**Kick-off memo: picking robot arm with gripper bar**

Growers space potted plants by hand: a row is lifted off a bench where the pots stand close, and set into carriers where they stand wider. They can't find people for it. We will build a floor-mounted six-axis picking robot arm with a bar of eight pot grippers that moves a whole row at a time.

**What it must do**
- Lift eight pots at once, up to 0.35 kg each, 70 to 190 mm across the rim.
- Take pots up to 110 mm across at 150 mm spacing, wider ones further apart, and set them down at 250 mm. The trays and carriers fix both. The change may take 1.5 s.
- Work at benches 0.8 m high, with the middle of the row up to 1.7 m from the arm's turning axis, on every side of the arm.
- Make a half turn in 2 s, fully loaded.
- Set each pot within 2 mm of its taught place.
- Carry 60 kg on its tool flange, since other heads will follow. With the gripper bar on, 48 kg of that must remain for the load. The flange is ISO 9409-1-100-6-M8.

**Safety**
- At a stop or a power failure, the arm and the pots stay where they are.
- A trapped person can be freed with the drives off.

**Where it works**
- Greenhouses: damp, soil dust, 5 to 40 °C. No oil may drip on plants.
- It bolts to a concrete floor. Drives and controls stand in our existing cabinet, which gives 400 V, 24 V and a fieldbus. Air is at 6 bar.
- The growers' forklifts limit the whole machine to 550 kg.

**Volume and means**
We expect 50 a year. We have general machining, sheet metal, welding and assembly in house, and the usual suppliers of castings, forgings, gears, plastics, rubber, electronics, coatings and standard drive parts.

The designer's answer:

**What a row of pots asks of the arm**

The pots weigh 2.8 kg together, so the 60 kg on the flange sizes the arm, and the pots size only the bar. The bar weighs about 15.5 kg, so a flange rated for 60 kg would leave 44.5 kg of the 48 asked for. It is rated for 64 kg. With the flange facing down, the wrist centre rides about 0.31 m above the rims. Over a 0.8 m bench, with pots 150 mm high and 0.2 m of lift, that is 0.97 m above a shoulder at 495 mm. A 900 mm lower arm and a forearm of 960 mm, set 175 mm up, stretch to 1,876 mm. The shoulder stands 175 mm out, so the row reaches √(1.876² − 0.97²) + 0.175 = 1.78 m.

The worst static case is the arm stretched level, with 64 kg centred 0.2 m beyond the wrist. With estimated link masses, the shoulder needs 9.81 × (50 × 0.43 + 65 × 0.9 + 20 × 1.4 + 20 × 1.88 + 64 × 2.08) = 2,730 N m, and the elbow 1,030 N m.

**Where the motors sit**

Motor 3 could stand on the turning frame and work the elbow through a parallel bar. That takes 31 kg of motor and reducer off the elbow, or 274 N m at the shoulder. The shoulder reducer is rated at 3,100 N m and doesn't need the relief, and the second bar would limit how far the arm folds. So motor 3 lies on the elbow axis.

Motors 5 and 6 could sit at the wrist. Their cases are 178 mm long, and their cables would have to pass the roll axis. Instead they sit behind the elbow's gear chamber and drive two shafts, one inside the other, through the forearm. The price is that turning one wrist axis moves the later ones a little, which the controller must correct.

**Torque, axis by axis**

Axes 1, 2, 3, 5 and 6 end in bought cycloidal reducers, whose main bearings also carry the links. Motor torque times ratio, losses aside, exceeds the rating at each joint:

- Axis 1: 14 × 146 = 2,040 N m against 1,600.
- Axis 2: 28 × 146 = 4,090 against 3,100.
- Axis 3: 14 × 141 = 1,970 against 1,400.
- Axis 4: 4 × 64 = 256 against 230.
- Axis 5: 4 × 88 = 352 against 220.
- Axis 6: 4 × 63.7 = 255 against 105.

At full joint speed the fastest motor runs at about 4,260 rpm of its 4,500. The wrist ratings limit where 64 kg may hang: 220 / (64 × 9.81) = 0.35 m from the bend axis, and 0.17 m off the flange's axis.

**Hollow castings, iron below and aluminium above**

Fifty a year suits sand casting: the links are hollow, and cores form their oil rooms and cable rooms. Base and turning frame are ductile iron. Lower arm, elbow housing, gear case, forearm and wrist fork are A356 aluminium, because the shoulder has to lift them. Castings get 1 to 3° of draft on most faces, and mostly 3 mm of stock on machined ones.

The forearm's weak spot is the shoulder ahead of its front bearing. Peak elbow torque is 2,800 N m, or 2.87 kN at the wrist. Over 0.572 m that makes 1.64 kN m on a 100 mm neck with a 64 mm core: 20 N/mm². Its 3 mm fillet about doubles that, still under the 60 or so that A356 endures in T6, which the drawing must name.

**The one mesh the pots can feel**

Spur gears are hobbed, then case-hardened, and only bores, journals and seating faces are ground. Flanks left unground need backlash for what the quench adds. Most meshes lie ahead of a reducer, which divides the error. The last stage of axis 4 doesn't: 0.105 mm at a radius of 102 mm becomes 0.9 mm at the outermost pot, 875 mm out. So the layshaft's front bearing sits 0.2 mm off centre in a bush. The bush is turned from outside, with the case closed, until the mesh is as tight as it will run, and a nut locks it.

**Spreading eight pots with two cylinders**

Eight driven carriages would need eight motors and their cables on the bar. Cylinders that push the row's ends from the middle would need 350 mm of stroke each. Instead, lazy tongs join all eight carriages, and a cylinder between the last two at each end needs only 100 mm. Its two 16 mm pistons give 240 N at 6 bar.

Each half-link is 130 mm long. At 250 mm pitch it still stands at 16° to the bar, so the tongs don't reach dead centre. Two links cross under each carriage, so that their side forces cancel.

The beam is 50 × 30 × 4 aluminium box, 1,820 mm long. Half the bar with its pots, about 90 N, bends it by 90 × 910³ / (8 × 70,000 × 75,200) = 1.6 mm at the end. The sag is steady, so each pot still returns to its taught place.

**Fingers that pass each other**

Open fingers reach further than half the close pitch. One finger of each gripper is therefore a 14 mm tongue and the other a fork with a 30 mm gap, and neighbours interleave with 8 mm a side. Both are bent from 2 mm stainless sheet.

The gripper's 2.1 N m, shared by two jaws at a lever of up to 90 mm, presses with at least 11.7 N. An end pot pulls 0.35 × 6.28² × 0.875 = 12.1 N when axis 6 runs at full speed. The jaws are geared together, so the outer finger can draw on the whole 2.1 N m, or 23 N.

**Stopping and letting go**

Every motor has a spring-applied brake. Six release buttons on the base free the axes by hand, each at the bottom of a well. A power failure takes the cabinet's 24 V from them, so a battery box comes with the arm, hangs beside the cabinet and keeps their line live. It holds 3 Ah at 24 V, with its charger, and isn't in the model yet.

The grippers' valves are bistable and sit behind a check valve, so the pots stay held while the trapped air lasts. The pitch cylinders vent, which alone would let the row slide along the bar. So each has a spring-applied lock on its rods, in the front 60 mm of its body. Air on either side of the pistons opens the lock through a shuttle valve, and it also opens by hand.

Axis 1 must turn ±180°, which a fixed stop can't allow. A pin on the frame swings a loose dog against one of two buffers, 2° past each half turn. A buffer takes 130 J, enough for the arm with its bar and pots at a quarter of its speed. From full speed the pin folds and is replaced.

**Cables and hoses**

The harness hangs in a loose loop in the base and rises through a tube in axis 1, where it twists. It climbs the lower arm in two slack waves behind a cover, and runs uncut to a branch box on the elbow. One line with air, 24 V and bus serves the bar. A spring reel pays out 1.3 m, of which the wrist axes need about 1.19 m.

**Assembly and service**

Base, frame and axis 1 go together first, then the lower arm. The elbow and forearm are built on a bench and hung on as one unit. The wrist, with its shimmed bevel gears, goes on the forearm's end. The harness, hung in the base before its bottom plate closes, is then drawn up the arm. Oil and bar follow. The connector plate draws out by 200 mm on slack cable, so the battery of the position board can be changed with the robot bolted down.

**Check against the brief**

- Eight pots of 0.35 kg: forces met at steady speed. Axes 1 and 6 at full speed in the same sense would pull with 27 N or more, so with pots on the bar the controller holds the sum of their speeds to 360°/s. An end pot then pulls with at most 12.1 + 0.35 × 3.05² × 2.05 = 18.8 N, of the 23 N that a finger can draw on. Braking axis 1 adds to that, and its limit must be worked out. Grip to be tested.
- Rims of 70 to 190 mm: to be tested. The toes swing from 98 to 29 mm off the gripper's middle, so the widest pot has 3 mm a side.
- 150 to 250 mm spacing in 1.5 s: met by estimate, 1.0 s at 100 mm/s.
- 1.7 m at a 0.8 m bench, all round: met, 1.78 m and ±180°.
- Half turn in 2 s: met by estimate, 1.5 s with 3,900 N m on 620 kg m², the arm stretched with 64 kg.
- Within 2 mm: to be tested.
- 60 kg on the flange: met within the distances above.
- 48 kg beside the bar: not shown yet. 64 − 15.5 = 48.5 kg, but the bar must be weighed, and lightened if it passes 16 kg. The brief assumes a 12 kg bar, and the higher rating is to make up for the rest: the shoulder needs 2,730 N m of its 3,100.
- ISO flange: met, six M8 on a 100 mm circle and a 63 mm bore.
- Holding at a stop: not shown. Stretched level, the arm asks 2,730 / 146 = 19 N m of motor 2's brake and 1,030 / 141 = 7.3 N m of motor 3's; the brakes' torque must still be specified above that. How long the grippers keep their pots is to be tested. Each rod lock holds the row's spacing with 350 N, against the 240 N of the pistons it takes over from; the row's outward pull as axis 6 spins must still be worked out, and kept below the 350 N.
- Hand release: provided, also in a power failure; to be tested. A button switches 2 A at most, which the battery box gives for 3 / 2 = 1.5 hours. With its brake off, axis 2 or 3 sinks under its load, so a prop or sling must be provided, and named at the buttons.
- No oil drips, damp and dust: lip seals, O-rings, gaskets and liquid sealant at the joints; each case to be tested at 0.2 bar. The bar's open rails are blackened steel, and must become stainless.
- 5 to 40 °C: open until the motors under the hood have run at 40 °C.
- Supplies: met, 400 V, 24 V, fieldbus and 6 bar. Floor: six M16 bolts. The shoulder's peak pulls the rear two with about 6,000 / (2 × 0.52) = 5,800 N each, and the anchors must be chosen for it.
- 550 kg: met by estimate, 440 kg.
- 50 a year: suits the castings; it is few for the motor hood's mould, so a formed hood must be priced.

Weak spots: a plant has about 75 mm of height under the gripper's middle in a 110 mm pot, but only about 35 mm in a 190 mm one. The growers must be asked how tall their plants are; taller ones need longer fingers. After a stop the rod locks open only once the cylinders have filled, so the row may start with a jerk; a separate valve for the locks must be worked out. With 64 kg at full stretch, axis 1 brings about 180 J to its 130 J buffer even at a quarter of its speed, so its end stop misses the rated load. Larger buffers, a wider boss to hold them and the pin's fold from full speed must still be worked out. The model below doesn't have them, and can't be released without them. The lines to the two inner grippers hang in loops.

design.py (build123d, millimetres) builds the pieces and their assembly, and ends with product, the parts list, where each made piece names the folder of its shop programs. Its other words: bodies: what moves as one, the first standing still; joins: how the copies of a body hold; joints: a tree, each at 0 in the pose drawn; stops: copies that meet at the end of a range; loops: pins that close a linkage; couples: gears, screws, belts and cables; followers: pushed along until they touch; cables: drawn only; order: each copy with the way it comes from, and how far; show: about six seconds of the product at work; stands: false if it is held, hung or bolted down; mounted: what a wall, door or bench holds; yearly: how many are made in a year; spec: the ratings, loads, sizes and flows of such a product; drives: what moves each axis; tools: tool points with their payload. Part 1 of 6:

FILE: design.py
"""Six-axis picking robot with a bar of eight pot grippers. Millimetres and degrees."""

import math
from bisect import bisect
from collections import defaultdict, namedtuple
from contextlib import contextmanager
from functools import cache
from itertools import accumulate

from build123d import *


# ---------------------------------------------------------------- Axes
SHOULDER_OUT, SHOULDER_UP = 175, 495
LOWER_ARM, ELBOW_UP, FOREARM, WRIST = 900, 175, 960, 135
POSE = {"turn": 0, "shoulder": 36, "elbow": 12, "roll": -5, "bend": 37, "twist": -10}
LIMITS = {"turn": (-180, 180), "shoulder": (-90, 150), "elbow": (-180, 75), "roll": (-400, 400), "bend": (-125, 120), "twist": (-400, 400)}
# At the joint: rated and peak torque in N m (the pitch: force in N), and speed
RATINGS = {"turn": (1600, 3900, 175), "shoulder": (3100, 6000, 175), "elbow": (1400, 2800, 175), "roll": (230, 550, 250), "bend": (220, 500, 250), "twist": (105, 210, 360), "pitch": (180, 240, 100)}

# ---------------------------------------------------------------- Shop standards
DRAFT = 1.5
STOCK = 3  # left on the machined faces of castings
RIDGE_STOCK = 5.8  # the same at the parting, where a face has draft both ways
PRINT = 35  # length of a core print
PLAY = 0.04  # comes off a spigot that is pushed home by hand
BIG_PLAY = 0.14  # the same on the three large reducers and the milled spigot of the wrist
TIGHT, SNUG = 0.03, 0.015  # added to a seat that a wheel is pressed on, and to a k5 seat
TAP_PAST, RUN_OUT = 1.5, 2  # in pitches: the tap goes past the screw, and the drill past the tap
PITCH = {3: 0.5, 4: 0.7, 5: 0.8, 6: 1, 8: 1.25, 10: 1.5, 12: 1.75}
TAP_DRILL = {3: 2.5, 4: 3.3, 5: 4.2, 6: 5, 8: 6.8, 10: 8.5, 12: 10.2}
CLEARANCE = {3: 3.4, 4: 4.5, 5: 5.5, 6: 6.6, 8: 9, 10: 11, 12: 13.5}
COUNTERBORE = {3: 6.5, 4: 8, 5: 9.5, 6: 11, 8: 15, 10: 18, 12: 20}
CAP_HEAD = {3: (5.5, 2.5), 4: (7, 3), 5: (8.5, 4), 6: (10, 5), 8: (13, 6), 10: (16, 8), 12: (18, 10)}  # ISO 4762: head, key
BUTTON_HEAD = {3: (5.7, 1.65, 2), 4: (7.6, 2.2, 2.5), 5: (9.5, 2.75, 3), 6: (10.5, 3.3, 4), 8: (14, 4.4, 5)}  # ISO 7380: head, height, key
PLUG_D, PLUG_PITCH, PLUG_LENGTH = 12, 1.5, 10  # DIN 906 oil plug
DOWEL_D, DOWEL_LENGTH, DOWEL_HOLE = 8, 16, 10
DIAMOND = (6, 13)  # the diagonals of the flats on a diamond dowel's head
DIAMOND_SHANK, DIAMOND_HEAD = DOWEL_D + 0.025, DOWEL_D - 0.02  # r6, which stays tight in H7 in warm aluminium, and f7 over the two lands
MARK_D, MARK_DEPTH = 6, 4  # calibration holes: a pair stands in line when its axis is at zero
BEND_K = 0.38  # sheet is bent at a radius of its thickness

Key = namedtuple("Key", "width height length sunk")  # DIN 6885 A
MITRE_KEY, TUBE_KEY, SHAFT_KEY, SMALL_KEY = Key(3, 3, 14, 1.8), Key(4, 4, 20, 2.5), Key(5, 5, 14, 3), Key(5, 5, 16, 3)
INNER_KEY, LAY_KEY, MID_KEY = Key(4, 4, 12, 2.5), Key(6, 6, 14, 3.5), Key(8, 7, 20, 4)
Washer = namedtuple("Washer", "screw outside thick")
MITRE_WASHER, SHAFT_WASHER, KNEE_WASHER, WIDE_WASHER, BUSH_WASHER = Washer(4, 15, 2), Washer(5, 20, 3), Washer(6, 18, 1.6), Washer(8, 32, 3), Washer(10, 25, 4)
NUTS = {6: (10, 5.2), 10: (16, 8.4)}  # ISO 4032: flats, height
PLAIN_WASHERS = {12: (13, 24, 2.5)}  # ISO 7089: bore, outside, thickness
SMALL_WASHER = (6.4, 11, 1.6)  # ISO 7092
Ring = namedtuple("Ring", "bore outside width")  # bearings, lip seals and shims
CROSS_BEARING, INNER_BEARING, TUBE_BEARING, TRUNNION_BEARING = Ring(15, 32, 9), Ring(15, 24, 5), Ring(30, 47, 9), Ring(60, 78, 10)
NOSE_BEARING, TAIL_BEARING, LAY_BEARING, REAR_BEARING = Ring(100, 140, 20), Ring(90, 125, 18), Ring(17, 40, 12), Ring(12, 24, 6)
TUBE_SEAL, NOSE_SEAL, TRUNNION_SEAL = Ring(70, 90, 10), Ring(110, 140, 12), Ring(60, 75, 8)
TAIL_SEAL, INNER_SEAL, SEAL_ROOM = Ring(32, 42, 7), Ring(15, 22, 5), 0.5  # they keep the elbow's oil out of the forearm and the tube shaft
SHIM = 0.5  # behind each mitre, chosen so that its mesh has the drawn backlash
CROSS_SHIM, RING_SHIM, MITRE_SHIM = Ring(15, 20, SHIM), Ring(30, 35, SHIM), Ring(10, 17, SHIM)
Wave = namedtuple("Wave", "bore outside thick fitted free newtons")  # behind a shaft's floating bearing
LAY_WAVE, TUBE_WAVE = Wave(26.4, 31.6, 0.4, 1.6, 3, 50), Wave(39.2, 46.6, 0.6, 2.2, 3.9, 90)

# ---------------------------------------------------------------- Bought drives
# Servo motors: square, corner notch, length, pilot and its length, hole offset, screw, flange, shaft, collar and shaft end from the flange, key, end thread, O-ring
Motor = namedtuple("Motor", "side notch length pilot spigot holes screw flange shaft collar reach key tap cord")
BIG_MOTOR = Motor(190, 38, 320, 150, 9, 76, 12, 20, 28, 22, 49, MID_KEY, 8, 3)
MID_MOTOR = Motor(130, 26, 250, 110, 8, 51, 8, 15, 24, 22, 49, MID_KEY, 8, 3)
SMALL_MOTOR = Motor(80, 14, 178, 70, 6, 32, 5, 9, 16, 16, 40, SMALL_KEY, 5, 2)
PLUG_SPAN, PLUG_BARREL, PLUG_RISE, PLUG_MOUTH = 26, 20, 14, 60  # the motors' angled sockets
SQUEEZED, GROOVE_WIDTH = {2: 1.5, 3: 2.5}, 1.3  # an O-ring's cord and the depth of its groove; the groove's width in cords
# Cycloidal reducers, from the output face back: flange, body, output and pilot diameters; where the case starts, the flange starts and ends, the case ends
Pattern = namedtuple("Pattern", "radius count screw start")
Reducer = namedtuple("Reducer", "flange body output pilot nose front back length hub ratio case_holes output_holes")
TURN_REDUCER = Reducer(304, 250, 216, 130, 7, 67, 91, 107, 112, 35, Pattern(138, 10, 12, 18), Pattern(90, 10, 12, 0))
SHOULDER_REDUCER = Reducer(325, 280, 240, 100, 6, 35, 60, 118, 60, 121, Pattern(151, 12, 12, 15), Pattern(92, 12, 12, 0))
ELBOW_REDUCER = Reducer(244, 204, 170, 70, 4, 14, 32, 90, 44, 141, Pattern(112, 16, 8, 0), Pattern(58, 8, 12, 0))
BEND_REDUCER = Reducer(138, 114, 88, 40, 5, 27, 39, 49, 24, 29, Pattern(63, 8, 5, 22.5), Pattern(33, 6, 8, 30))
TWIST_REDUCER = Reducer(90, 62, 72, 24, 3, 3, 51, 55, 14, 21, Pattern(50, 4, 8, 45), Pattern(22, 6, 8, 0))  # its flange is square, like the tilting body
TWIST_CORNER, TWIST_INSIDE, TWIST_DOWELS = 8, (60, 74, 78), Pattern(22, 2, DOWEL_D, 30)  # inside: the main bearings' seat, the discs, the bearings
PILOT_LENGTH = 4
HOLLOW = 74  # bore of the turn reducer

# ---------------------------------------------------------------- Gears
Spur = namedtuple("Spur", "module teeth thinned")  # thinned: what comes off a tooth, in modules
TURN_PINION, CENTRE_GEAR = Spur(2, 24, 0.04), Spur(2, 100, 0.08)
SHOULDER_PINION, SHOULDER_WHEEL = Spur(2, 24, 0.04), Spur(2, 29, 0.04)
PINION_WIDTH = 28
ROLL_PINION, LAY_WHEEL, LAY_PINION, ROLL_WHEEL = Spur(1, 18, 0.04), Spur(1, 144, 0.1), Spur(1.5, 17, 0.02), Spur(1.5, 136, 0.05)
WRIST_PINION, SHAFT_WHEEL = Spur(1.5, 40, 0.04), Spur(1.5, 80, 0.06)
CHEEK_PINION, CHEEK_WHEEL = Spur(1.5, 58, 0.05), Spur(1.5, 88, 0.06)
JAW_GEAR = Spur(1, 16, 0.12)
Mitre = namedtuple("Mitre", "module teeth front")  # front: from the apex to the face; straight stub teeth
BEND_MITRE, TWIST_MITRE = Mitre(2.5, 21, 22), Mitre(2.5, 13, 12)
MITRE_ADDENDUM, MITRE_FLANK, MITRE_DEDENDUM, MITRE_BACKLASH = 0.8, 0.85, 1.1, 0.06


def centres(a, b):
    return a.module * (a.teeth + b.teeth) / 2


def polar(radius, angle, about=(0, 0)):
    return (about[0] + radius * math.cos(math.radians(angle)), about[1] + radius * math.sin(math.radians(angle)))


# ---------------------------------------------------------------- Base
DRUM_R, DRUM_TOP, DECK_Z, COLLAR_R, COLLAR_TOP, BASE_WALL = 260, 124, 108, 182, 172, 11
CUP_R, CUP_WALL, BASE_SEAT, BASE_PLATE = 160, (28, 11), 85, 25  # the cup's wall at the deck and at the plate: it feeds the collar as the casting freezes
RIB_ANGLES, RIB_WIDTH = (-62, -45, -28, -11, 11, 28, 45, 62), 20
FOOT_ANGLES, FOOT_R, FOOT_WIDTH, FOOT_TOP, POCKET_R, GUSSET = (-150, -30), 318, 140, 26, 208, 18
FLOOR_BOLT_R, FLOOR_BOLT_SPAN, FLOOR_HOLE, FLOOR_SPOT, GUIDE_HOLE = 284, 66, 18.5, 31, 16
TOE_NOTCH = (FOOT_R + 6, 18)  # from the axis, radius
REAR_BOLT = (122, 258)
BOX_WIDTH, BOX_FACE, BOX_WINDOW, BOX_MIDDLE = 200, 322, (164, 84), 62
PANEL, PANEL_THICK, PANEL_HOLES = (194, 116), 3, (180, 102)
GASKET_THICK, GASKET_FITTED = 2, 1.6
# A plate on a gasket, sunk in the floor face, closes the base round the board and the sockets
BOTTOM_R, BOTTOM_OPENING, BOTTOM_SUNK, BOTTOM_THICK, BOTTOM_HOLES, BOTTOM_BOSS = 254, 246, 8, 3, Pattern(238, 16, 5, 0), (10, 22)  # boss: radius, top
Socket = namedtuple("Socket", "at hole flange inside")
POWER_SOCKET, SIGNAL_SOCKET, USER_SOCKET = Socket((-46, -7), 58, 66, 24), Socket((19, -27), 22, 28, 16), Socket((53, -27), 22, 28, 16)
AIR_INLET, AIR_TUBE, BAR_TUBE, SENSOR_LEAD = Socket((-70, 31), 14, 20, 16), 6, 4, 3
EARTH_AT, BASE_EARTH_AT, FRAME_EARTH_AT, ELBOW_EARTH_AT = (-20, 33), (62, -28), (-200, 300), (24, 160)
EARTH_SCREW, EARTH_WIRE, LUG_THICK, LUG_REACH, LOCK_WASHER = 6, 4, 1, 14, (6.4, 11, 0.7)
BUTTONS, BUTTONS_AT, BUTTON_D, BUTTON_PITCH, BUTTON_RISE = (64, 40, 14), (36, 12), 10, 24, 3
GUARD, GUARD_THICK, GUARD_WELL = (72, 48, 12), 8, 18  # each brake release button lies at the bottom of a well that takes one finger
BOARD, BOARD_AT, BOARD_HOLES, BOARD_THICK, STANDOFF = (84, 72), (36, 0), (76, 64), 1.6, 50
BOARD_PLUGS = {"supply": (-17, 29), "pack": (-28, 29), "release": (-4, 29), "turn": (-26, -29), "shoulder": (-9, -29), "arm": (15, -29)}
PACK, PACK_LUG, PACK_FOOT, PACK_HOLES = (56, 48, 18), (78, 10, 6), (7, 2), [(-34, 0), (34, 0)]  # the board's battery, on two feet clear of the solder
CABLE_TUBE_BORE, CABLE_TUBE_FLANGE, CABLE_TUBE_HOLES, CABLE_TUBE_GROOVE = 62, (104, 6), Pattern(44, 3, 5, 90), 11
Strand = namedtuple("Strand", "x y d")  # the cables where they pass the hanger and axis 1
STRANDS = {"power": Strand(-13, 3, 14), "arm": Strand(1, 14, 9), "user": Strand(-12, 16, 6), "air": Strand(1, 2, AIR_TUBE), "earth": Strand(12, 11, EARTH_WIRE),
           "motor 1": Strand(1, -12, 10), "turn": Strand(13, -9, 7), "motor 2": Strand(-13, -12, 12), "shoulder": Strand(12, 1, 7), "base earth": Strand(11, -19, EARTH_WIRE)}
INSERT_LENGTH, TUBE_BUSH = 16, (56, 69, 10, 3)  # the bush in each mouth of the cable tube: bore, collar, length, collar's thickness
HANGER_AT, HANGER_DROP, HANGER_REACH, HANGER_BAND = (209, 58), 40, 22, 3  # radius and angle of its screw, under a rib
# The harness in the base, as x, y, z, heading: the service bight, which lets the panel out by 200, and the free loop from the hanger to the cable tube
BIGHT = ((-50, 182, 33, 235), (-76, 120, 27, 270), (-24, 66, 27, 0), (28, 118, 28, 90), (82, 180, 52, 0))
LOOP = ((196, 60, 36, 270), (122, -14, 27, 180), (43, 0, 27, 180))
DRAIN_ANGLE, DRAIN_R, DRAIN_Z, DRAIN_HOSE, DRAIN_THREAD = 162, 60, 42, 8, (10, 1, 7)  # oil drain of axis 1; thread: diameter, pitch, length
DRAIN_OUTLET_ANGLE = 126
# The pin on the turning frame swings the dog against a buffer, so that axis 1 stops 2 degrees past each half turn
# The buffer takes the arm with its bar and pots at a quarter of its speed; from full speed the pin folds by 33 degrees, and is renewed over a foot's pocket
# The rated load of 64 kg still needs larger buffers, a wider boss, and the pin's fold worked out for it
STOP_R, STOP_PIN, STOP_SUNK, STOP_LUG = 236, (36, 110), 55, (40, 276, 205, 275)  # lug: half width, front, underside, top
STOP_PLAY, STOP_GROOVE, STOP_SCREW = 0.1, (30, 10, 12), (8, 25)  # groove for the set screw: floor, width, middle from the pin's end
# The dog is long, so that the pin meets it from the side wherever it was left, and is faced thinner than any plate comes, so that it floats on its screw
DOG_AT, DOG_LENGTH, DOG_WIDTH, DOG_THICK, DOG_FACED, DOG_SWING, DOG_PLAY, DOG_FLOAT = (0, 302, 146), 102, 28, 20, 19, 35, 0.2, 0.5
DOG_BOSS, DOG_BOSS_Y, DOG_SCREW, DOG_SUNK = (194, 74, 28), 283, (16, 12, 18, 24, 11), 10.5  # boss: width, depth, bevel; ISO 7379: shoulder, thread and its length, head and its height
BUFFER, BUFFER_ALONG = (40, 30), 52  # length and thickness; its middle from the dog's pivot

# ---------------------------------------------------------------- Turning frame
TURRET_R, TURRET_NECK, TURRET_TOP, STEP_X, DECK_TOP = 187, 166, 343, 47, 250
FRAME_FOOT = BASE_SEAT + TURN_REDUCER.back
RING_R, RING_FACE, RING_BACK, RING_RECESS = 190, -80, 22, 168
SHOULDER_FACE, MOTOR_2_FACE, MOTOR_2_BOSS = -110, 66, 200
MOTOR_2_UP = SHOULDER_UP + centres(SHOULDER_PINION, SHOULDER_WHEEL)
COLUMN_FOOT = ((-252, 290, 40), (-150, 222, 30), (-80, 222, 30))
SADDLE = ((-88, 400), (-132, 222, 30), (-400, 205), (-400, 400))
LEDGE, LEDGE_END, SHOULDER_DRAIN = ((-196, 311, 3), (-224, 256, 3), (-150, 208, 8), (-106, 208, 8), (-106, 288, 8)), -121, 136  # the front damper of axis 2 meets the ledge
MOTOR_1_ANGLE, GEAR_ROOM_R, GEAR_ROOM_TOP = 20, 112, 232
MOTOR_1 = polar(centres(TURN_PINION, CENTRE_GEAR), MOTOR_1_ANGLE)
ROOM_FLOOR, ROOM_ROOF, ROOM_FRONT, CABLE_ROOM_END, ROOM_R, FRAME_WALL, STEP_WALL = 249, 329, -76, -132, 152, 12, 9  # the closed cable room
COLUMN_ROOF = 314
COLUMN_ROOM = ((-60, ROOM_FLOOR), (-60, COLUMN_ROOF), (-266, COLUMN_ROOF, 14), (-266, 276, 14), (-210, 276, 10), (-186, ROOM_FLOOR, 14))
OUTLET, OUTLET_FACE, OUTLET_BORE, OUTLET_HOLES, OUTLET_BEND = (-34, 270), -172, 34, 58, 40
HOSE_D, HOSE_X = 38, -247
# The cables of motors 1 and 2 leave the room through a sealed entry frame, on the cut-out of a size 16 heavy connector
ENTRY, ENTRY_WINDOW, ENTRY_HOLES, ENTRY_FACE, ENTRY_AT = (121, 58, 17), (86, 36), (103, 32), 70, (-92, 293)
ENTRY_WAYS = {"turn": (11, -9), "motor 1": (-11, -9), "shoulder": (11, 9), "motor 2": (-11, 9), "earth": (-32, 9)}

# ---------------------------------------------------------------- Lower arm and its cover
ARM_SIDE, ARM_PARTING, ARM_WALL, ELBOW_FACE = -226, -198, 10, -172
SHOULDER_HUB, SHOULDER_WINDOW, SHOULDER_WEB = 136, 108, 26
ELBOW_HUB, ELBOW_WINDOW, ELBOW_WEB = 103, 74, 22
ARM_ROWS = ((0, 130, -122), (150, 125, -126), (300, 111, -132), (450, 101, -143), (600, 98, -155), (750, 98, -169), (900, 98, -176))  # along, half width, inner side
COVER_X, COVER_THICK, COVER_ENDS = -268, 4, ((16, 26, 134), (0, 892, 102))  # across, along, radius
SPACERS, SPACER_D = [(y, z) for z in (270, 595) for y in (-80, 80)], 20
# Behind the cover the conduit lies in two deep waves, and draws through its clip as axes 2 and 3 turn: across, along, lean
HOSE_WAVES, HOSE_CLIP, CLIP_REACH = ((105, -107, -25), (126, 52, 0), (40, 203, 60), (-88, 383, 0), (0, 563, -62), (76, 687, 0)), (17, 776, 67), 34
HOSE_LEAVE = (-206, -150, 822)  # from here the conduit runs straight to the elbow
RATING_PAD = (285, 345)
# Dampers stop axes 2 and 3 2 to 3 degrees beyond the controller's ranges. Their pads: front and rear flank, along, inner end
DAMPER_PADS, PAD_LENGTH, PAD_POCKET = ((-48, 125, 205, -85), (-101, -76, 762, -160), (76, 101, 762, -160)), 62, (110, 30, 40)
DAMPER, DAMPER_PLATE, DAMPER_SPAN = (34, 50, 20), 4, 28

# ---------------------------------------------------------------- Elbow
RIM = ((0, 22), (75, 24.5, 20), (140, 76, 24), (186, 215, 24), (186, 268, 24), (128, 358.5, 14), (0, 362))
BACK = ((0, 22), (75, 24.5, 20), (130, 76, 24), (147, 150, 24), (147, 329, 12), (128, 358.5, 14), (0, 362))
WIDER = 44  # the elbow is this much wider on the side away from the lower arm
RIM_Y, FLARE_Y, WALL_Y, WALL_THICK, RIM_WALL = -185, -150, -90, 14, 20
RIM_SCREWS = ((62, 35), (131, 84), (174, 216), (170, 272), (120, 347), (34, 349))
TWIN_SCREW, RECESS_END = (-92, 348), (-150, 132)  # on the lower arm's side, two scallops run on to these
CASE_BOSSES, CASE_BOSS = ((70, 306), (138, 302)), (28, 8)
RIM_DOWELS = ((-152, 150), (147 + WIDER, 309))
HUB_R, HUB_BACK, WEB_X = 124, 6, -134
WEB_POCKET = ((-132, 8, 4), (-84, 100, 4), (-160, 70, 4))
LUG_POCKET, LUG_POCKET_DEPTH = ((-134, 108, 3), (-168, 100, 3), (-168, 150, 3)), 16
ELBOW_LUG, ELBOW_LUG_X = ((-122, 97, 3), (-180, 84, 3), (-180, 160, 6), (-125, 160, 3)), (-128, -197)  # it meets both dampers of axis 3
LAY_ANGLE = 50
LAYSHAFT = polar(centres(LAY_PINION, ROLL_WHEEL), LAY_ANGLE, (0, ELBOW_UP))
# The layshaft's front bearing lies off centre in a bush, whose stem is turned by its flats from outside until the roll wheel's mesh is right, and locked by a nut
BUSH_D, BUSH_LENGTH, BUSH_FLANGE, BUSH_OFFSET, BUSH_STEM, BUSH_BOSS = 48, 18, (60, 3), 0.2, 16, (36, 10)
BUSH_THREAD, BUSH_FLATS, BUSH_SPOT = (10, 22), (7, 6), 28  # size and length; across and length
MOTOR_4 = polar(centres(ROLL_PINION, LAY_WHEEL), 170, LAYSHAFT)
MOTOR_5, MOTOR_6 = (polar(centres(WRIST_PINION, SHAFT_WHEEL), angle, (0, ELBOW_UP)) for angle in (170, 10))
CASE_RIM, CASE_FACE, CASE_FLOOR, SCALLOP = 15, -228, -208, 25
TAIL_BEARING_Y = -214  # its rear face, which leaves 20 for the lock nut in the roll wheel's dish
NOSE_ROOT, NOSE_R, NOSE_END, NOSE_SHOULDER = 108, 83, -385, -350
NOSE_ROOM = (80, 70)  # the core's radius at the nose's root and behind its bearing, which leaves a wall that feeds the bearing's shoulder
NOSE_PLUGS, NOSE_PLUGS_Y = (95, 125, 155, 185), -335
HOOD_SIDE, HOOD_CORNER = ((-90, 128), (98, 132, 16), (138, 254, 20), (138, 270, 20), (122, 362, 12), (-90, 362)), ((170, 104), (124, 150))
HOOD_WALL, HOOD_BLEND, HOOD_DRAFT, HOOD_NOTCH = 3.5, 2, 1, (-10, 110, 20)  # blend: the inside radius where two walls meet
HOOD_SCREWS = ((-66, 303), (48, 303), (48, 231))
HOOD_GROOVES = ((0, 82, 46), (24, 78, 38), (118, 54, 110), (128, 16, 60))  # across, along, length
HOOD_SLOT = ((0, 184), (-52, 184))
STAY_Z, STAY_HEIGHT, STAY_FOOT, STAY_END, STAY_THICK = 267, 100, (44, 108), 64, 4
BRACKET_WIDTH, BRACKET_SIDE, BRACKET_SCREWS = 104, ((0, -42), (26, -42), (118, 72), (20, 56), (0, 56)), ((-28, 46), (28, 46))
INLET, INLET_THREAD, INLET_BORE, INLET_BALL, SHEET = (33, 10), 40, 32, 23, 3
JUNCTION, JUNCTION_Z, JUNCTION_BEVEL, JUNCTION_SCREWS, WINDOW, WINDOW_AT = (94, 56, 56), 10, 20, ((-24, -10), (-24, 14)), (46, 26), (14, -2)
# The tool line's spring reel hangs on the bracket's far flange, behind the nose. Diameter and width of case and hub; reach and height; the snout's height and length
REEL, REEL_HUB, REEL_AT, REEL_SNOUT, REEL_HOLES, REEL_FEED = (140, 55), (54, 34), (90, 16), (56, 76), Pattern(20, 3, 5, 45), 14
REEL_SIDE = (BRACKET_SIDE[1], (BRACKET_SIDE[2][0], -12, 20), *BRACKET_SIDE[2:-1])
# Gear planes in the elbow, by their rear faces
TWIST_PLANE, BEND_PLANE, LAY_PLANE, ROLL_PLANE, FACE_WIDTH, ROLL_WIDTH = -106, -124, -154, -177, 12, 26

# ---------------------------------------------------------------- Forearm and its shafts
FOREARM_ROWS = ((66, 388, 3), (64, 470), (52, 700, 60), (60, 742, 14), (80, 750))  # radius, along, blend
FOREARM_TAIL, TAIL_SPIGOT, TAIL_HOLES = -190, (82, 4), Pattern(32.5, 10, 8, 0)  # the roll wheel's eight screws and two dowels
NUT_D, NUT_PITCH, NUT_LENGTH, NUT_OUTSIDE, NUT_FACE = 85, 2, 17, 110, 98  # the self-locking kind of DIN 981 KM17
NECK_CORE, NECK_FILLET = 64, 3  # the wall stays thick past the shoulder of the nose bearing, where the forearm is bent most
TOOL_LINE, LINE_CLAMP, LINE_SPAN = 10, (30, 16, 16), 20  # air, 24 V and bus in one jacket
EYE, EYE_FOOT, EYE_SPAN, EYE_PAD = (14, 28, 17), (48, 16, 4), 38, (57, -620, -28)  # it slides in two eyes: bore, outside, height of the middle
FOREARM_WALL, FOREARM_FACE, FOREARM_FLANGE = 11, -772, 24
WRIST_FLANGE, WRIST_CORNER, WRIST_SPIGOT, WRIST_FALL = (118, 86), 56, (80, 5), 2.5
FLANGE_SPOT = (48, -760)  # a hole each side on top of the flange
CIRCLIP_GROOVE, CIRCLIP_THICK, CIRCLIP_LUG = 28.6, 1.5, 5  # DIN 471
WRIST_SCREWS, WRIST_DOWEL = [(x, z) for z in (-72, 72) for x in (-30, 0, 30)], (75, 0)
TUBE_D, TUBE_BORE, TUBE_REAR, INNER_D, MITRE_BORE, MITRE_BACK = 34, 20, -120, 17, 10, 28
TAIL_LAND, INNER_LAND, END_FLOAT = 15, 12, 0.2  # hardened lands for the two seals; the inner shaft's float

# ---------------------------------------------------------------- Wrist
CHEEK_R, CHEEK_TAIL, CHEEK_CORNER, CHEEK_IN, CHEEK_OUT, CAP_OUT, CAP_ROUND = 94, 67, 30, 48, 97, 126, 22
FORK_FACE, FORK_FLANGE, ROOT_HALF = FOREARM_FACE + FOREARM, 18, 56
CROSS_Y = centres(CHEEK_PINION, CHEEK_WHEEL)
CAP_SCREWS = [(y, side * z) for y, z in ((-50, 65), (48, 73), (146, 46)) for side in (-1, 1)]
CAP_GRIP, CAP_ROOM, CAP_LAND, CAP_GROOVE = 10, 22, 3.5, 2.5
CAP_RING, CAP_RING_Y = (58, 38, 5), 78  # a raised ring on the cap's side: outside, inside, height
TILT_HALF, TILT_FACE, TILT_ROOM, TILT_BACK, TILT_STEP = 45, 52, 40, 41, -10
ROOT_PAD, ROOT_PAD_Y, ROOT_PAD_HOLES, CHEEK_HOLES_X = (40, 16, 6), 109, 26, 60
CARTRIDGE_D, CARTRIDGE_FLANGE, CARTRIDGE_HOLES = 56, (76, 8), Pattern(33, 4, 4, 45)
TRUNNION_SPIGOT, TRUNNION_HOLES, TRUNNION_SEAT = 36, Pattern(23, 4, 5, 45), 62
CROSS_INNER, CROSS_OUTER, CROSS_END = 45, 95, 111  # outer faces of the bearings and of the wheel on a cross shaft
FLANGE_D, FLANGE_THICK, FLANGE_NECK, FLANGE_BORE, FLANGE_HOLES = 125, 12, 76, 63, Pattern(50, 6, 8, 30)  # ISO 9409-1-100-6-M8
TWIST_FACE = TILT_FACE + TWIST_REDUCER.back

# ---------------------------------------------------------------- Gripper bar
STATIONS, PITCH_WIDE, PITCH_CLOSE = 8, 250, 150
ADAPTER_THICK, ADAPTER_SCREWS = 14, [(x, y) for x in (-32, 32) for y in (-14.5, 14.5)]
BEAM_DOWELS, ADAPTER_CLAMP = 38, (-18, 42)
BEAM_LENGTH, BEAM_WIDTH, BEAM_HEIGHT, BEAM_WALL = 1820, 50, 30, 4
BEAM_UNDER = -ADAPTER_THICK - BEAM_HEIGHT
RAIL, RAIL_START, RAIL_HOLES = (15, 10), 45, range(65, 900, 40)  # miniature size 15, with long carriages
CARRIAGE, CARRIAGE_RISE, CARRIAGE_HOLES = (59, 32), 16, [(x, y) for x in (-12.5, 12.5) for y in (-12.5, 12.5)]
PLATE_TOP, PLATE_THICK, PLATE_WIDTH = BEAM_UNDER - CARRIAGE_RISE, 4, 42
PLATE_UNDER = PLATE_TOP - PLATE_THICK
PIVOT_Y, SENSOR_AT, PORT_Y = 68, (24, -22), 31
LINK_HALF, LINK_WIDTH, LINK_BELLY, LINK_HOLE, LINK_PLAY, PIN_D, PIN_THREAD, PIN_HEAD = 130, 18, 26, 10.1, 0.3, 10, 6, (16, 4)
PIVOT_THREAD, KNEE_THREAD = 10, 8  # the lengths of the pins' threads
LOOM_CLIP, LOOM_STEM, LOOM_PITCH = (16, 20, 22, 8), 5, 4.2  # bore, outside, height of the middle, width
GUIDE_RIB, GUIDE_DEPTH, GUIDE_HEIGHT, GUIDE_Y, GUIDE_NUT, GUIDE_SCREWS = 44, 104, 19, -3, (14, KNEE_THREAD), [(x, y) for x in (-14, 14) for y in (-16, 16)]
GRIPPER, GRIPPER_BARREL, GRIPPER_FLANGE, JAW_PIVOT, JAW_SWING = (30, 18, 34), (40, 19, 18), (34, 34, 4), (centres(JAW_GEAR, JAW_GEAR) / 2, -28), 64
JAW_LUG, JAW_HOLES, SENSOR_D, SENSOR_LENGTH = (30, 8, 6), (17, 25), 8, 40
FINGER_THICK, FINGER_ROOT, FINGER_KNEE, FINGER_BEND, FINGER_RUN = 2, 12, 40, 16, 55
FINGER_HOOK, FINGER_TOE, TONGUE_WIDTH, FORK_WIDTH, FORK_GAP = 110, 7, 14, 46, 30  # the toes catch under the rims of pots from 70 to 190 across
POST_WIDTH, POST_Y, POST_FOOT, POST_TOP, POST_SCREWS = 40, -28, -54, 16, ((-12, -47), (12, -47))
CYLINDER, CYLINDER_FRONT, CYLINDER_Z, CYLINDER_HOLES, ROD_SPAN, YOKE = (200, 54, 22), 80, 4, (-10, 10), 26, (10, 50, 20)  # the front 60 of the body is the rod lock
PISTON_D, ROD_D, CYLINDER_PORTS = 16, 8, (-108, -40)
STROKE = PITCH_WIDE - PITCH_CLOSE
YOKE_FACE = CYLINDER_FRONT + 2 + STROKE + YOKE[0]
PUSH_WIDTH, PUSH_HOLES = 24, ((-6, 15), (6, 15))
MODULE, MODULE_X, MODULE_HOLES = (140, 28, 26), 130, (-76, 76)  # the valve terminals


# ================================================================ Sketching and modelling aids
RIGHT, LEFT, REAR, FRONT, UP, DOWN = (1, 0, 0), (-1, 0, 0), (0, 1, 0), (0, -1, 0), (0, 0, 1), (0, 0, -1)
STANDING, HANGING = (Align.CENTER, Align.CENTER, Align.MIN), (Align.CENTER, Align.CENTER, Align.MAX)
HERE, CUT = Location(), Mode.SUBTRACT
SLOPE = math.tan(math.radians(DRAFT))


def facing(way, x=0, y=0, z=0):
    """A place at x, y, z whose own z points that way."""
    return Plane((x, y, z), x_dir=REAR if way[0] else RIGHT, z_dir=way).location


def lifted(place, by):
    return place * Pos(0, 0, by)


def flipped(place):
    return place * Rot(180, 0, 0)


def around(place, pattern):
    return [place * Pos(*polar(pattern.radius, pattern.start + 360 * k / pattern.count)) for k in range(pattern.count)]


def corners_of(width, height):
    return [(x * width / 2, y * height / 2) for x in (-1, 1) for y in (-1, 1)]


def outline(points, bevel=False):
    """A face through the points; a third number rounds that corner, or chamfers it."""
    runs = []
    for before, point, after in zip([points[-1], *points], points, [*points[1:], points[0]]):
        at, size = Vector(*point[:2]), point[2] if len(point) > 2 else 0
        a, b = ((Vector(*other[:2]) - at).normalized() for other in (before, after))
        half = math.radians(a.get_angle(b)) / 2
        reach = size if bevel else size / math.tan(half)
        middle = at + (a + b).normalized() * (size / math.sin(half) - size) if size and not bevel else None
        runs.append((at + a * reach, middle, at + b * reach))
    edges = []
    for (start, middle, end), (onward, _, _) in zip(runs, [*runs[1:], runs[0]]):
        if (end - start).length > 1e-6:
            edges.append(Edge.make_three_point_arc(start, middle, end) if middle else Edge.make_line(start, end))
        if (onward - end).length > 1e-6:
            edges.append(Edge.make_line(end, onward))
    face = Face(Wire(edges))
    return face if face.normal_at().Z > 0 else -face


def wrapped(circles):
    """The face inside a band drawn anticlockwise round circles (x, y, radius)."""
    ways = []
    for a, b in zip(circles, [*circles[1:], circles[0]]):
        run = math.hypot(b[0] - a[0], b[1] - a[1])
        ways.append(math.degrees(math.atan2(b[1] - a[1], b[0] - a[0]) - math.acos((a[2] - b[2]) / run)))
    edges = []
    for a, b, come, go in zip(circles, [*circles[1:], circles[0]], [ways[-1], *ways], ways):
        edges.append(Edge.make_three_point_arc(*(polar(a[2], come + (go - come) % 360 * share, a) for share in (0, 0.5, 1))))
        edges.append(Edge.make_line(polar(a[2], go, a), polar(b[2], go, b)))
    return Face(Wire(edges))


def both_sides(half, wider=0):
    """A half outline that starts and ends on x = 0, with its mirror image."""
    return [half[0], *((p[0] + wider, *p[1:]) for p in half[1:-1]), half[-1], *((-p[0], *p[1:]) for p in half[-2:0:-1])]


def inset(points, by):
    """The corners of an anticlockwise outline, moved in."""
    moved = []
    for before, point, after in zip([points[-1], *points], points, [*points[1:], points[0]]):
        a, b = (Vector(p[1] - q[1], q[0] - p[0]).normalized() for p, q in ((before, point), (point, after)))
        shift = (a + b) * (by / (1 + a.dot(b)))
        moved.append((point[0] + shift.X, point[1] + shift.Y, *(max(r - by, 6) for r in point[2:])))
    return moved


def revolved(points, place=HERE, mode=Mode.ADD, bevel=True):
    """Revolves a section (radius, z) about the place's z. Turned sections have chamfers, cast ones blends."""
    revolve(place * (Plane.XZ * outline(points, bevel)), Axis(place.position, place.z_axis.direction), mode=mode)


def drafted(face, place, back, forth, mode=Mode.ADD):
    """Extrudes a face from the parting at the place, with draft both ways."""
    if forth:
        extrude(place * face, forth, taper=DRAFT, mode=mode)
    if back:
        extrude(place * -face, back, taper=DRAFT, mode=mode)


def ridged(way, at, size=600):
    """Cuts off what lies beyond a shallow ridge along x = 0: the draft of a face that stands along the pull."""
    plane = Plane(Vector(way) * at, x_dir=RIGHT, z_dir=Vector(RIGHT).cross(Vector(way)))
    fall = size * math.tan(math.radians(1.1))
    extrude(plane * outline([(-size, -fall), (0, 0), (size, -fall), (size, size), (-size, size)]), size, both=True, mode=CUT)


def creases(part):
    """The edges at which two faces meet at an angle."""
    normals = defaultdict(list)
    for face in part.faces():
        for edge in face.edges():
            normals[edge].append(face.normal_at(edge @ 0.5))
    return ShapeList(edge for edge, (one, other) in normals.items() if one.get_angle(other) > 5)


def drilled(places, d, depth):
    with Locations(*places):
        Cylinder(d / 2, depth, align=HANGING, mode=CUT)


def faced(place, d, above=12):
    drilled([lifted(place, above)], d, above)


def bored(place, d, depth, lead=1):
    """A seat below the place, with its lead-in."""
    revolved([(0, 0), (d / 2 + lead, 0), (d / 2, -lead), (d / 2, -depth), (0, -depth)], place, CUT)


def tapped(places, size, depth):
    drilled(places, size, depth)
    drilled(places, TAP_DRILL[size], depth + RUN_OUT * PITCH[size])


def plugged(place, passage):
    drilled([lifted(place, 3)], PLUG_D, PLUG_LENGTH + 6)
    drilled([place], PLUG_D - PLUG_PITCH, passage)


def marked(places):
    drilled([lifted(at, 2) for at in places], MARK_D, MARK_DEPTH + 2)


def key_place(key, shaft, middle):
    return Pos(shaft / 2 - key.sunk, 0, middle) * Rot(0, 90, 0)


def keyseat(key, shaft, middle, mode=CUT):
    extrude(key_place(key, shaft, middle) * slot(key.length, key.width), key.height, mode=mode)


def keyway_top(key, bore):
    return bore / 2 + key.height - key.sunk + 0.3


def keyway(key, bore, start, end):
    with Locations((0, 0, start)):
        Box(keyway_top(key, bore), key.width, end - start, align=(Align.MIN, Align.CENTER, Align.MIN), mode=CUT)


def slot(length, width):
    return wrapped([(side * (length - width) / 2, 0, width / 2) for side in (-1, 1)])


def rounded(width, height, radius):
    return outline([(x * width / 2, y * height / 2, radius) for x, y in ((-1, -1), (1, -1), (1, 1), (-1, 1))])


class Bolts(namedtuple("Bolts", "places size grip length button", defaults=[False])):
    """A set of screws. The places lie in the joint face and look toward the heads; grip is what they clamp."""

    def on(self, place):
        return self._replace(places=[place * at for at in self.places])

    def heads(self):
        return [lifted(at, self.grip) for at in self.places]

    def depth(self):
        return math.ceil(self.length - self.grip + TAP_PAST * PITCH[self.size])

    def tap(self, through=None):
        if through:
            drilled(self.places, self.size, through)
        else:
            tapped(self.places, self.size, self.depth())

    def clear(self, sink=0, d=None):
        drilled(self.heads(), CLEARANCE[self.size], self.grip)
        if sink:
            drilled([lifted(at, sink) for at in self.heads()], d or COUNTERBORE[self.size], sink)


def section(x, y0, y1, z0, z1, n, mid):
    """A full, rounded section across X: y0 to y1 wide at the parting mid, z0 to z1 high, with draft from the parting."""
    y, half, edges = (y0 + y1) / 2, (y1 - y0) / 2, []
    for high in (z1 - mid, z0 - mid):
        lean = SLOPE * abs(high)
        turns = [k * math.pi / 400 for k in range(401)]
        rise = [abs(math.sin(t)) ** (2 / n) if 0 < k < 400 else 0 for k, t in enumerate(turns)]
        fine = [Vector(x, y + (half - lean * r) * math.copysign(abs(math.cos(t)) ** (2 / n), math.cos(t)), mid + high * r) for t, r in zip(turns, rise)]
        run = [0, *accumulate((b - a).length for a, b in zip(fine, fine[1:]))]
        spots = [(bisect(run, s := run[-1] * k / 24) - 1, s) for k in range(1, 24)]
        points = [fine[0], *(fine[i] + (fine[i + 1] - fine[i]) * ((s - run[i]) / (run[i + 1] - run[i])) for i, s in spots), fine[-1]]
        ways = [Vector(0, -lean, way * high).normalized() * (run[-1] / 24) for way in (1, -1)]
        edges.append(Edge.make_spline(points, ways, parameters=list(range(25)), scale=False))
    return Wire(edges)


def half_tooth(radius, pitch_radius, thickness):
    """Half the angle of a 20 degree involute tooth at a radius, in radians."""
    base = pitch_radius * math.cos(math.radians(20))
    involute = [math.tan(a) - a for a in (math.acos(min(base / r, 1)) for r in (pitch_radius, radius))]
    return thickness / (2 * pitch_radius) + involute[0] - involute[1]


def toothed(flank, count, spot):
    """A wheel's outline. flank: (radius, half angle) from root to tip; spot places a radius and an angle."""
    edges = []
    for k in range(count):
        rise, fall, onward = ([spot(r, 2 * math.pi * n / count + side * a) for r, a in flank] for n, side in ((k, -1), (k, 1), (k + 1, -1)))
        for points in (rise, fall):
            if len(points) > 3:
                edges.append(Edge.make_line(*points[:2]))
            edges.append(Edge.make_three_point_arc(*points[-3:]))
        edges += [Edge.make_line(rise[-1], fall[-1]), Edge.make_line(fall[0], onward[0])]
    return Wire(edges)


def tip_radius(gear):
    return gear.module * (gear.teeth / 2 + 1)


def hobbed(gear, start, end):
    """Cuts the gaps of a spur gear into its blank; a tooth stays on +x."""
    pitch = gear.module * gear.teeth / 2
    root, base = pitch - 1.25 * gear.module, pitch * math.cos(math.radians(20))
    radii = [root, *([base] if base > root + 0.1 else []), pitch, tip_radius(gear) + 0.2]
    flank = [(r, half_tooth(r, pitch, (math.pi / 2 - gear.thinned) * gear.module)) for r in radii]
    wheel = toothed(flank, gear.teeth, lambda r, a: (r * math.cos(a), r * math.sin(a), start))
    extrude(Face(Wire.make_circle(tip_radius(gear) + 3, Plane.XY.offset(start)), [wheel]), end - start, dir=UP, mode=CUT)


def mitre_spot(gear, height, angle, share=1):
    """A point of a mitre gear whose apex is the origin: height above the pitch cone at the heel, share of the way out to it."""
    pitch = gear.module * gear.teeth / 2
    radius, z = pitch + height / math.sqrt(2), pitch - height / math.sqrt(2)
    return Vector(radius * math.cos(angle), radius * math.sin(angle), z) * share


def mitre_half(gear, height):
    """Half the angle of a mitre tooth about its axis, at that height."""
    cone = gear.module * gear.teeth / math.sqrt(2)
    return math.sqrt(2) * half_tooth(cone + height, cone, math.pi * gear.module / 2 - MITRE_BACKLASH)


def mitre_blank(gear):
    """The section of the rim, from the front face over the tips to the back."""
    tip, back = (mitre_spot(gear, height, 0) for height in (gear.module * MITRE_ADDENDUM, -gear.module * MITRE_DEDENDUM - 1.5))
    return [(tip.X * gear.front / tip.Z, gear.front), (tip.X, tip.Z), (back.X, back.Z)]


def mitre_arcs(gear, share=1):
    """The two flanks of the first gap, each from root to tip, and its round root."""
    heights = (-gear.module * MITRE_FLANK, 0, gear.module * MITRE_ADDENDUM + 0.3)
    near, far = ([mitre_spot(gear, h, middle + side * mitre_half(gear, h), share) for h in heights] for middle, side in ((0, 1), (math.tau / gear.teeth, -1)))
    root = [near[0], mitre_spot(gear, -gear.module * MITRE_DEDENDUM, math.pi / gear.teeth, share), far[0]]
    return [Edge.make_three_point_arc(*points) for points in (near, far, root)]


def mitre_gaps(gear):
    """Cuts the tooth gaps, which run toward the apex; a tooth stays on +x."""
    ends = [Wire([near, Edge.make_line(near @ 1, far @ 1), far, root]) for near, far, root in (mitre_arcs(gear, share) for share in (0.6, 1.05))]
    gap = Solid.make_loft(ends, ruled=True)
    add([Rot(0, 0, 360 * k / gear.teeth) * gap for k in range(gear.teeth)], mode=CUT)


# ================================================================ Where the drives sit, and the screw sets, each in its link's coordinates
def seat_of(reducer):
    """The face of a reducer's flange that bears on its housing, looking toward the screw heads."""
    return facing(DOWN, z=-reducer.front) if reducer is BEND_REDUCER else Pos(0, 0, -reducer.back)


def case_bolts(reducer, length, sink=0):
    return Bolts(around(seat_of(reducer), reducer.case_holes), reducer.case_holes.screw, reducer.back - reducer.front - sink, length)


def output_bolts(reducer, grip, length):
    return Bolts(around(flipped(HERE) if reducer is BEND_REDUCER else HERE, reducer.output_holes), reducer.output_holes.screw, grip, length)


def motor_bolts(motor, length):
    return Bolts([facing(DOWN, x, y) for x, y in corners_of(2 * motor.holes, 2 * motor.holes)], motor.screw, motor.flange, length)


CASE_BOLTS = {TURN_REDUCER: case_bolts(TURN_REDUCER, 45), SHOULDER_REDUCER: case_bolts(SHOULDER_REDUCER, 45), ELBOW_REDUCER: case_bolts(ELBOW_REDUCER, 35),
              BEND_REDUCER: case_bolts(BEND_REDUCER, 25), TWIST_REDUCER: case_bolts(TWIST_REDUCER, 55, sink=8)}
OUTPUT_BOLTS = {TURN_REDUCER: output_bolts(TURN_REDUCER, BASE_PLATE, 45), SHOULDER_REDUCER: output_bolts(SHOULDER_REDUCER, SHOULDER_WEB, 45),
                ELBOW_REDUCER: output_bolts(ELBOW_REDUCER, ELBOW_WEB, 40), BEND_REDUCER: output_bolts(BEND_REDUCER, 40, 55), TWIST_REDUCER: output_bolts(TWIST_REDUCER, 14, 25)}
MOTOR_BOLTS = {BIG_MOTOR: motor_bolts(BIG_MOTOR, 40), MID_MOTOR: motor_bolts(MID_MOTOR, 25), SMALL_MOTOR: motor_bolts(SMALL_MOTOR, 16)}

TURN_OUTPUT = facing(DOWN, z=BASE_SEAT)
TURN_CASE = Rot(0, 0, MOTOR_1_ANGLE) * TURN_OUTPUT
SHOULDER_OUTPUT = facing(LEFT, SHOULDER_FACE)
SHOULDER_CASE = Pos(0, -SHOULDER_OUT, SHOULDER_UP) * SHOULDER_OUTPUT
ELBOW_CASE = facing(LEFT, ELBOW_FACE)
ELBOW_OUTPUT = Pos(0, 0, LOWER_ARM) * ELBOW_CASE
BEND_UNIT = facing(LEFT, TILT_HALF)
TWIST_UNIT = facing(FRONT, y=-TWIST_FACE)
MOTOR_1_SEAT = facing(DOWN, *MOTOR_1, DECK_TOP)
MOTOR_2_SEAT = facing(LEFT, MOTOR_2_FACE, -SHOULDER_OUT, MOTOR_2_UP) * Rot(0, 0, -90)
MOTOR_3_SEAT = facing(LEFT, HUB_BACK) * Rot(0, 0, 180)
MOTOR_4_SEAT, MOTOR_5_SEAT, MOTOR_6_SEAT = (facing(FRONT, x, WALL_Y, z) * Rot(0, 0, turn) for (x, z), turn in ((MOTOR_4, 180), (MOTOR_5, -90), (MOTOR_6, 90)))

GASKET_SEAT = facing(REAR, 0, BOX_FACE, BOX_MIDDLE) * Rot(0, 0, 180)
PANEL_SEAT = lifted(GASKET_SEAT, GASKET_FITTED)
PANEL_BOLTS = Bolts([Pos(x * PANEL_HOLES[0] / 2, y * PANEL_HOLES[1] / 2) for x in (-1, 0, 1) for y in (-1, 1)], 5, GASKET_FITTED + PANEL_THICK, 12, True)
BOTTOM_SEAT = facing(DOWN, z=BOTTOM_SUNK)
BOTTOM_BOLTS = Bolts(around(HERE, BOTTOM_HOLES), BOTTOM_HOLES.screw, GASKET_FITTED + BOTTOM_THICK, 12, True)
PANEL_EARTH = Bolts([Pos(*EARTH_AT)], EARTH_SCREW, PANEL_THICK, 12, True)
STANDOFFS = [facing(DOWN, BOARD_AT[0] + x, BOARD_AT[1] + y) for x, y in corners_of(*BOARD_HOLES)]
BUTTON_BOLTS = Bolts([Pos(*BUTTONS_AT) * Pos(side * BUTTON_PITCH / 2, 0) for side in (-1, 1)], 3, PANEL_THICK + GUARD_THICK, 16, True)
BUTTON_PLACES = [Pos(*BUTTONS_AT) * Pos(column * BUTTON_PITCH, row * BUTTON_PITCH / 2) for row in (1, -1) for column in (-1, 0, 1)]
STANDOFF_BOLTS = Bolts([flipped(at) for at in STANDOFFS], 3, PANEL_THICK, 8, True)
BOARD_BOLTS = Bolts([lifted(at, STANDOFF) for at in STANDOFFS], 3, BOARD_THICK, 6, True)
PACK_BOLTS = BOARD_BOLTS._replace(places=[Pos(*hole) for hole in PACK_HOLES])
CABLE_TUBE_SEAT = Pos(0, 0, BASE_SEAT - BASE_PLATE)

CABLE_TUBE_BOLTS = Bolts(around(flipped(HERE), CABLE_TUBE_HOLES), 5, CABLE_TUBE_FLANGE[1], 16)
HANGER_SEAT = Rot(0, 0, HANGER_AT[1]) * facing(DOWN, HANGER_AT[0], 0, DECK_Z - BASE_WALL)
HANGER_BOLTS = Bolts([HERE], 8, HANGER_BAND, 16)
DRAIN_SEAT = CABLE_TUBE_SEAT * Rot(0, 0, DRAIN_ANGLE) * facing(DOWN, DRAIN_R)
DRAIN_OUTLET = Rot(0, 0, DRAIN_OUTLET_ANGLE) * facing(RIGHT, DRUM_R - 1, 0, DRAIN_Z)
DOG_SEAT, STOP_SEAT = Pos(*DOG_AT) * Rot(0, 0, -90), facing(DOWN, 0, -STOP_R, STOP_LUG[2])
STOP_SCREW_SEAT = facing(FRONT, 0, -STOP_R - STOP_GROOVE[0] / 2 - STOP_SCREW[1], STOP_LUG[2] + STOP_SUNK - STOP_GROOVE[2])
BUFFER_SEATS = [DOG_SEAT * Rot(0, 0, side * DOG_SWING) * Pos(BUFFER_ALONG, side * (DOG_WIDTH + BUFFER[1]) / 2) for side in (-1, 1)]
DOG_BOLTS = Bolts([lifted(DOG_SEAT, -DOG_SUNK)], DOG_SCREW[1], 0, DOG_SCREW[2])
BASE_EARTH, FRAME_EARTH, ELBOW_EARTH = (Bolts([place], EARTH_SCREW, LUG_THICK + LOCK_WASHER[2], 8, True) for place in (
    CABLE_TUBE_SEAT * facing(DOWN, *BASE_EARTH_AT), facing(RIGHT, RING_BACK, *FRAME_EARTH_AT), facing(REAR, ELBOW_EARTH_AT[0], WALL_Y, ELBOW_EARTH_AT[1]) * Rot(0, 0, 90)))
ENTRY_SEAT = facing(RIGHT, ENTRY_FACE, *ENTRY_AT)
ENTRY_BOLTS = Bolts([Pos(x, y) for x, y in corners_of(*ENTRY_HOLES)], 5, ENTRY[2], 25)
CENTRE_GEAR_FOOT = TURN_REDUCER.length + 6
CENTRE_GEAR_BOLTS = Bolts(around(HERE, Pattern(48, 6, 6, 0)), 6, 20, 30)
OUTLET_SEAT = facing(LEFT, OUTLET_FACE, *OUTLET)
OUTLET_BOLTS = Bolts([Pos(side * OUTLET_HOLES / 2, 0) for side in (-1, 1)], 6, 6, 16)
COVER_BOLTS = Bolts([facing(LEFT, ARM_SIDE, y, z) for y, z in SPACERS], 8, ARM_SIDE - COVER_X + COVER_THICK + WIDE_WASHER.thick, 60, True)
CLIP_BOLTS = Bolts([facing(LEFT, ARM_SIDE, *HOSE_CLIP[:2]) * Rot(0, 0, 180 - HOSE_CLIP[2]) * Pos(CLIP_REACH, 0)], 6, 1.5, 12, True)
DAMPER_SEATS = [Pos(ARM_PARTING, pad[way is REAR], pad[2]) * Rot(0, 0, -way[1] * DRAFT) * facing(way, pad[3] - ARM_PARTING - DAMPER[0] / 2 - 2)
                for pad, ways in zip(DAMPER_PADS, ((FRONT, REAR), (FRONT,), (REAR,))) for way in ways]
DAMPER_BOLTS = Bolts([Pos(0, side * DAMPER_SPAN / 2) for side in (-1, 1)], 6, DAMPER_PLATE, 16)
RIM_BOLTS = Bolts([facing(FRONT, across, RIM_Y, z) for x, z in RIM_SCREWS for across in (-x, x + WIDER)] + [facing(FRONT, TWIN_SCREW[0], RIM_Y, TWIN_SCREW[1])], 8, CASE_RIM, 30)
RIM_PINS = [facing(FRONT, x, RIM_Y, z) for x, z in RIM_DOWELS]
BUSH_FACE = CASE_FLOOR + 1
BUSH_SEAT = facing(FRONT, LAYSHAFT[0], BUSH_FACE, LAYSHAFT[1]) * Rot(0, 0, LAY_ANGLE) * Pos(0, -BUSH_OFFSET)
BUSH_OUTSIDE = BUSH_FACE - CASE_FACE + BUSH_BOSS[1]  # from the flange to the face of the boss
ROLL_WEB, TAIL_PLACES = ROLL_PLANE - FOREARM_TAIL, around(flipped(HERE), TAIL_HOLES)
ROLL_PINS = TAIL_PLACES[::TAIL_HOLES.count // 2]
ROLL_BOLTS = Bolts([at for at in TAIL_PLACES if at not in ROLL_PINS], TAIL_HOLES.screw, ROLL_WEB, 30)
BRACKET_BOLTS = Bolts([facing(FRONT, x, CASE_FACE, z) for x, z in BRACKET_SCREWS], 6, SHEET, 12, True)
JUNCTION_BOLTS = Bolts([facing(REAR, x, CASE_FACE - SHEET, z) for x, z in JUNCTION_SCREWS], 5, SHEET, 12, True)
REEL_SEAT = facing(RIGHT, BRACKET_WIDTH / 2, CASE_FACE - REEL_AT[0], REEL_AT[1])
REEL_BOLTS = Bolts(around(Rot(0, 180, 0), REEL_HOLES), REEL_HOLES.screw, SHEET, 12, True)
STAY_X = BACK[3][0] - HOOD_WALL
STAY_SEATS = [Pos(WIDER, 0, STAY_Z), Pos(0, 0, STAY_Z) * Rot(0, 180, 0)]
STAY_BOLTS = Bolts([facing(REAR, STAY_FOOT[1] + 12, WALL_Y, z) for z in (-12, 12)], 5, STAY_THICK, 10, True)
HOOD_WALLS = [(way, Pos(x, WALL_Y) * Rot(0, 0, way[0] * HOOD_DRAFT)) for way, x in ((LEFT, -STAY_X), (RIGHT, STAY_X + WIDER))]
HOOD_BOLTS = Bolts([wall * facing(way, 0, y - WALL_Y, z) for way, wall in HOOD_WALLS for y, z in HOOD_SCREWS], 4, 2.5, 8, True)
WRIST_BOLTS = Bolts([facing(FRONT, x, 0, z) for x, z in WRIST_SCREWS], 10, FORK_FLANGE, 35)
WRIST_PIN = facing(FRONT, WRIST_DOWEL[0], 0, WRIST_DOWEL[1])
LINE_BOLTS = Bolts([Pos(side * LINE_SPAN / 2, 0) for side in (-1, 1)], 4, 8, 16)
EYE_BOLTS = Bolts([Pos(side * EYE_SPAN / 2, 0) for side in (-1, 1)], 4, EYE_FOOT[2], 12)
EYE_SEATS = [facing(RIGHT, *spot) * Rot(0, 0, 90) for spot in (EYE_PAD, (WRIST_FLANGE[0], FLANGE_SPOT[1], 0))]
CAP_BOLTS = Bolts([facing(RIGHT, CHEEK_OUT, y, z) for y, z in CAP_SCREWS], 5, CAP_GRIP, 20)
CAP_SEATS = [HERE, Rot(0, 180, 0)]
CROSS_SEATS = [facing(way, y=CROSS_Y) for way in (RIGHT, LEFT)]
CARTRIDGE_BOLTS = Bolts(around(Pos(0, 0, CROSS_OUTER - CARTRIDGE_FLANGE[1]), CARTRIDGE_HOLES), 4, 4, 12)
TRUNNION_BOLTS = Bolts(around(Pos(0, 0, TILT_HALF), TRUNNION_HOLES), 5, 45, 55)
TWIST_PINS = around(HERE, TWIST_DOWELS)
ADAPTER_BOLTS = Bolts(around(flipped(HERE), FLANGE_HOLES), 8, 5.5, 16)
FLANGE_PIN = flipped(Pos(FLANGE_HOLES.radius, 0))
BEAM_BOLTS = Bolts([facing(DOWN, x, y, -ADAPTER_THICK) for x, y in ADAPTER_SCREWS], 6, BEAM_WALL, 16)
BEAM_PINS = [facing(DOWN, side * BEAM_DOWELS, 0, -ADAPTER_THICK) for side in (-1, 1)]
ADAPTER_LINE_SEAT = facing(DOWN, *ADAPTER_CLAMP, -ADAPTER_THICK) * Rot(0, 0, 90)
RAIL_SEATS = [Rot(0, 0, turn) * facing(DOWN, z=BEAM_UNDER) for turn in (0, 180)]
RAIL_BOLTS = Bolts([Pos(x, 0) for x in (*RAIL_HOLES[::3], RAIL_HOLES[-2])], 3, 5.5, 10)
GUIDE_BOLTS = Bolts([facing(DOWN, x, y, BEAM_UNDER) for x, y in GUIDE_SCREWS], 4, 12, 16)
MODULE_BOLTS = Bolts([Pos(x, 0) for x in MODULE_HOLES], 4, 6, 10)
MODULE_SEATS = [facing(REAR, side * MODULE_X, BEAM_WIDTH / 2, BEAM_UNDER + BEAM_HEIGHT / 2) for side in (1, -1)]
CARRIAGE_BOLTS = Bolts([facing(DOWN, x, y, PLATE_TOP) for x, y in CARRIAGE_HOLES], 3, PLATE_THICK + GRIPPER_FLANGE[2], 12)
POST_BOLTS = Bolts([Pos(x, y, PLATE_TOP) for x, y in POST_SCREWS], 4, PLATE_THICK, 8, True)
CYLINDER_BOLTS = Bolts([Pos(x, 0) for x in CYLINDER_HOLES], 4, 16, 20)
PUSH_BOLTS = CYLINDER_BOLTS._replace(grip=PLATE_THICK, length=8, button=True)
YOKE_BOLTS = Bolts([facing(RIGHT, YOKE_FACE, y, z) for y, z in PUSH_HOLES], 4, PLATE_THICK, 10, True)
FINGER_BOLTS = Bolts([Pos(x, 0, JAW_LUG[2] / 2) for x in JAW_HOLES], 3, FINGER_THICK, 6, True)
# The calibration holes of each link, from the nearer axis to the further
TURN_ZERO, ELBOW_ZERO = Rot(0, 0, 205), Rot(-40, 0, 0)
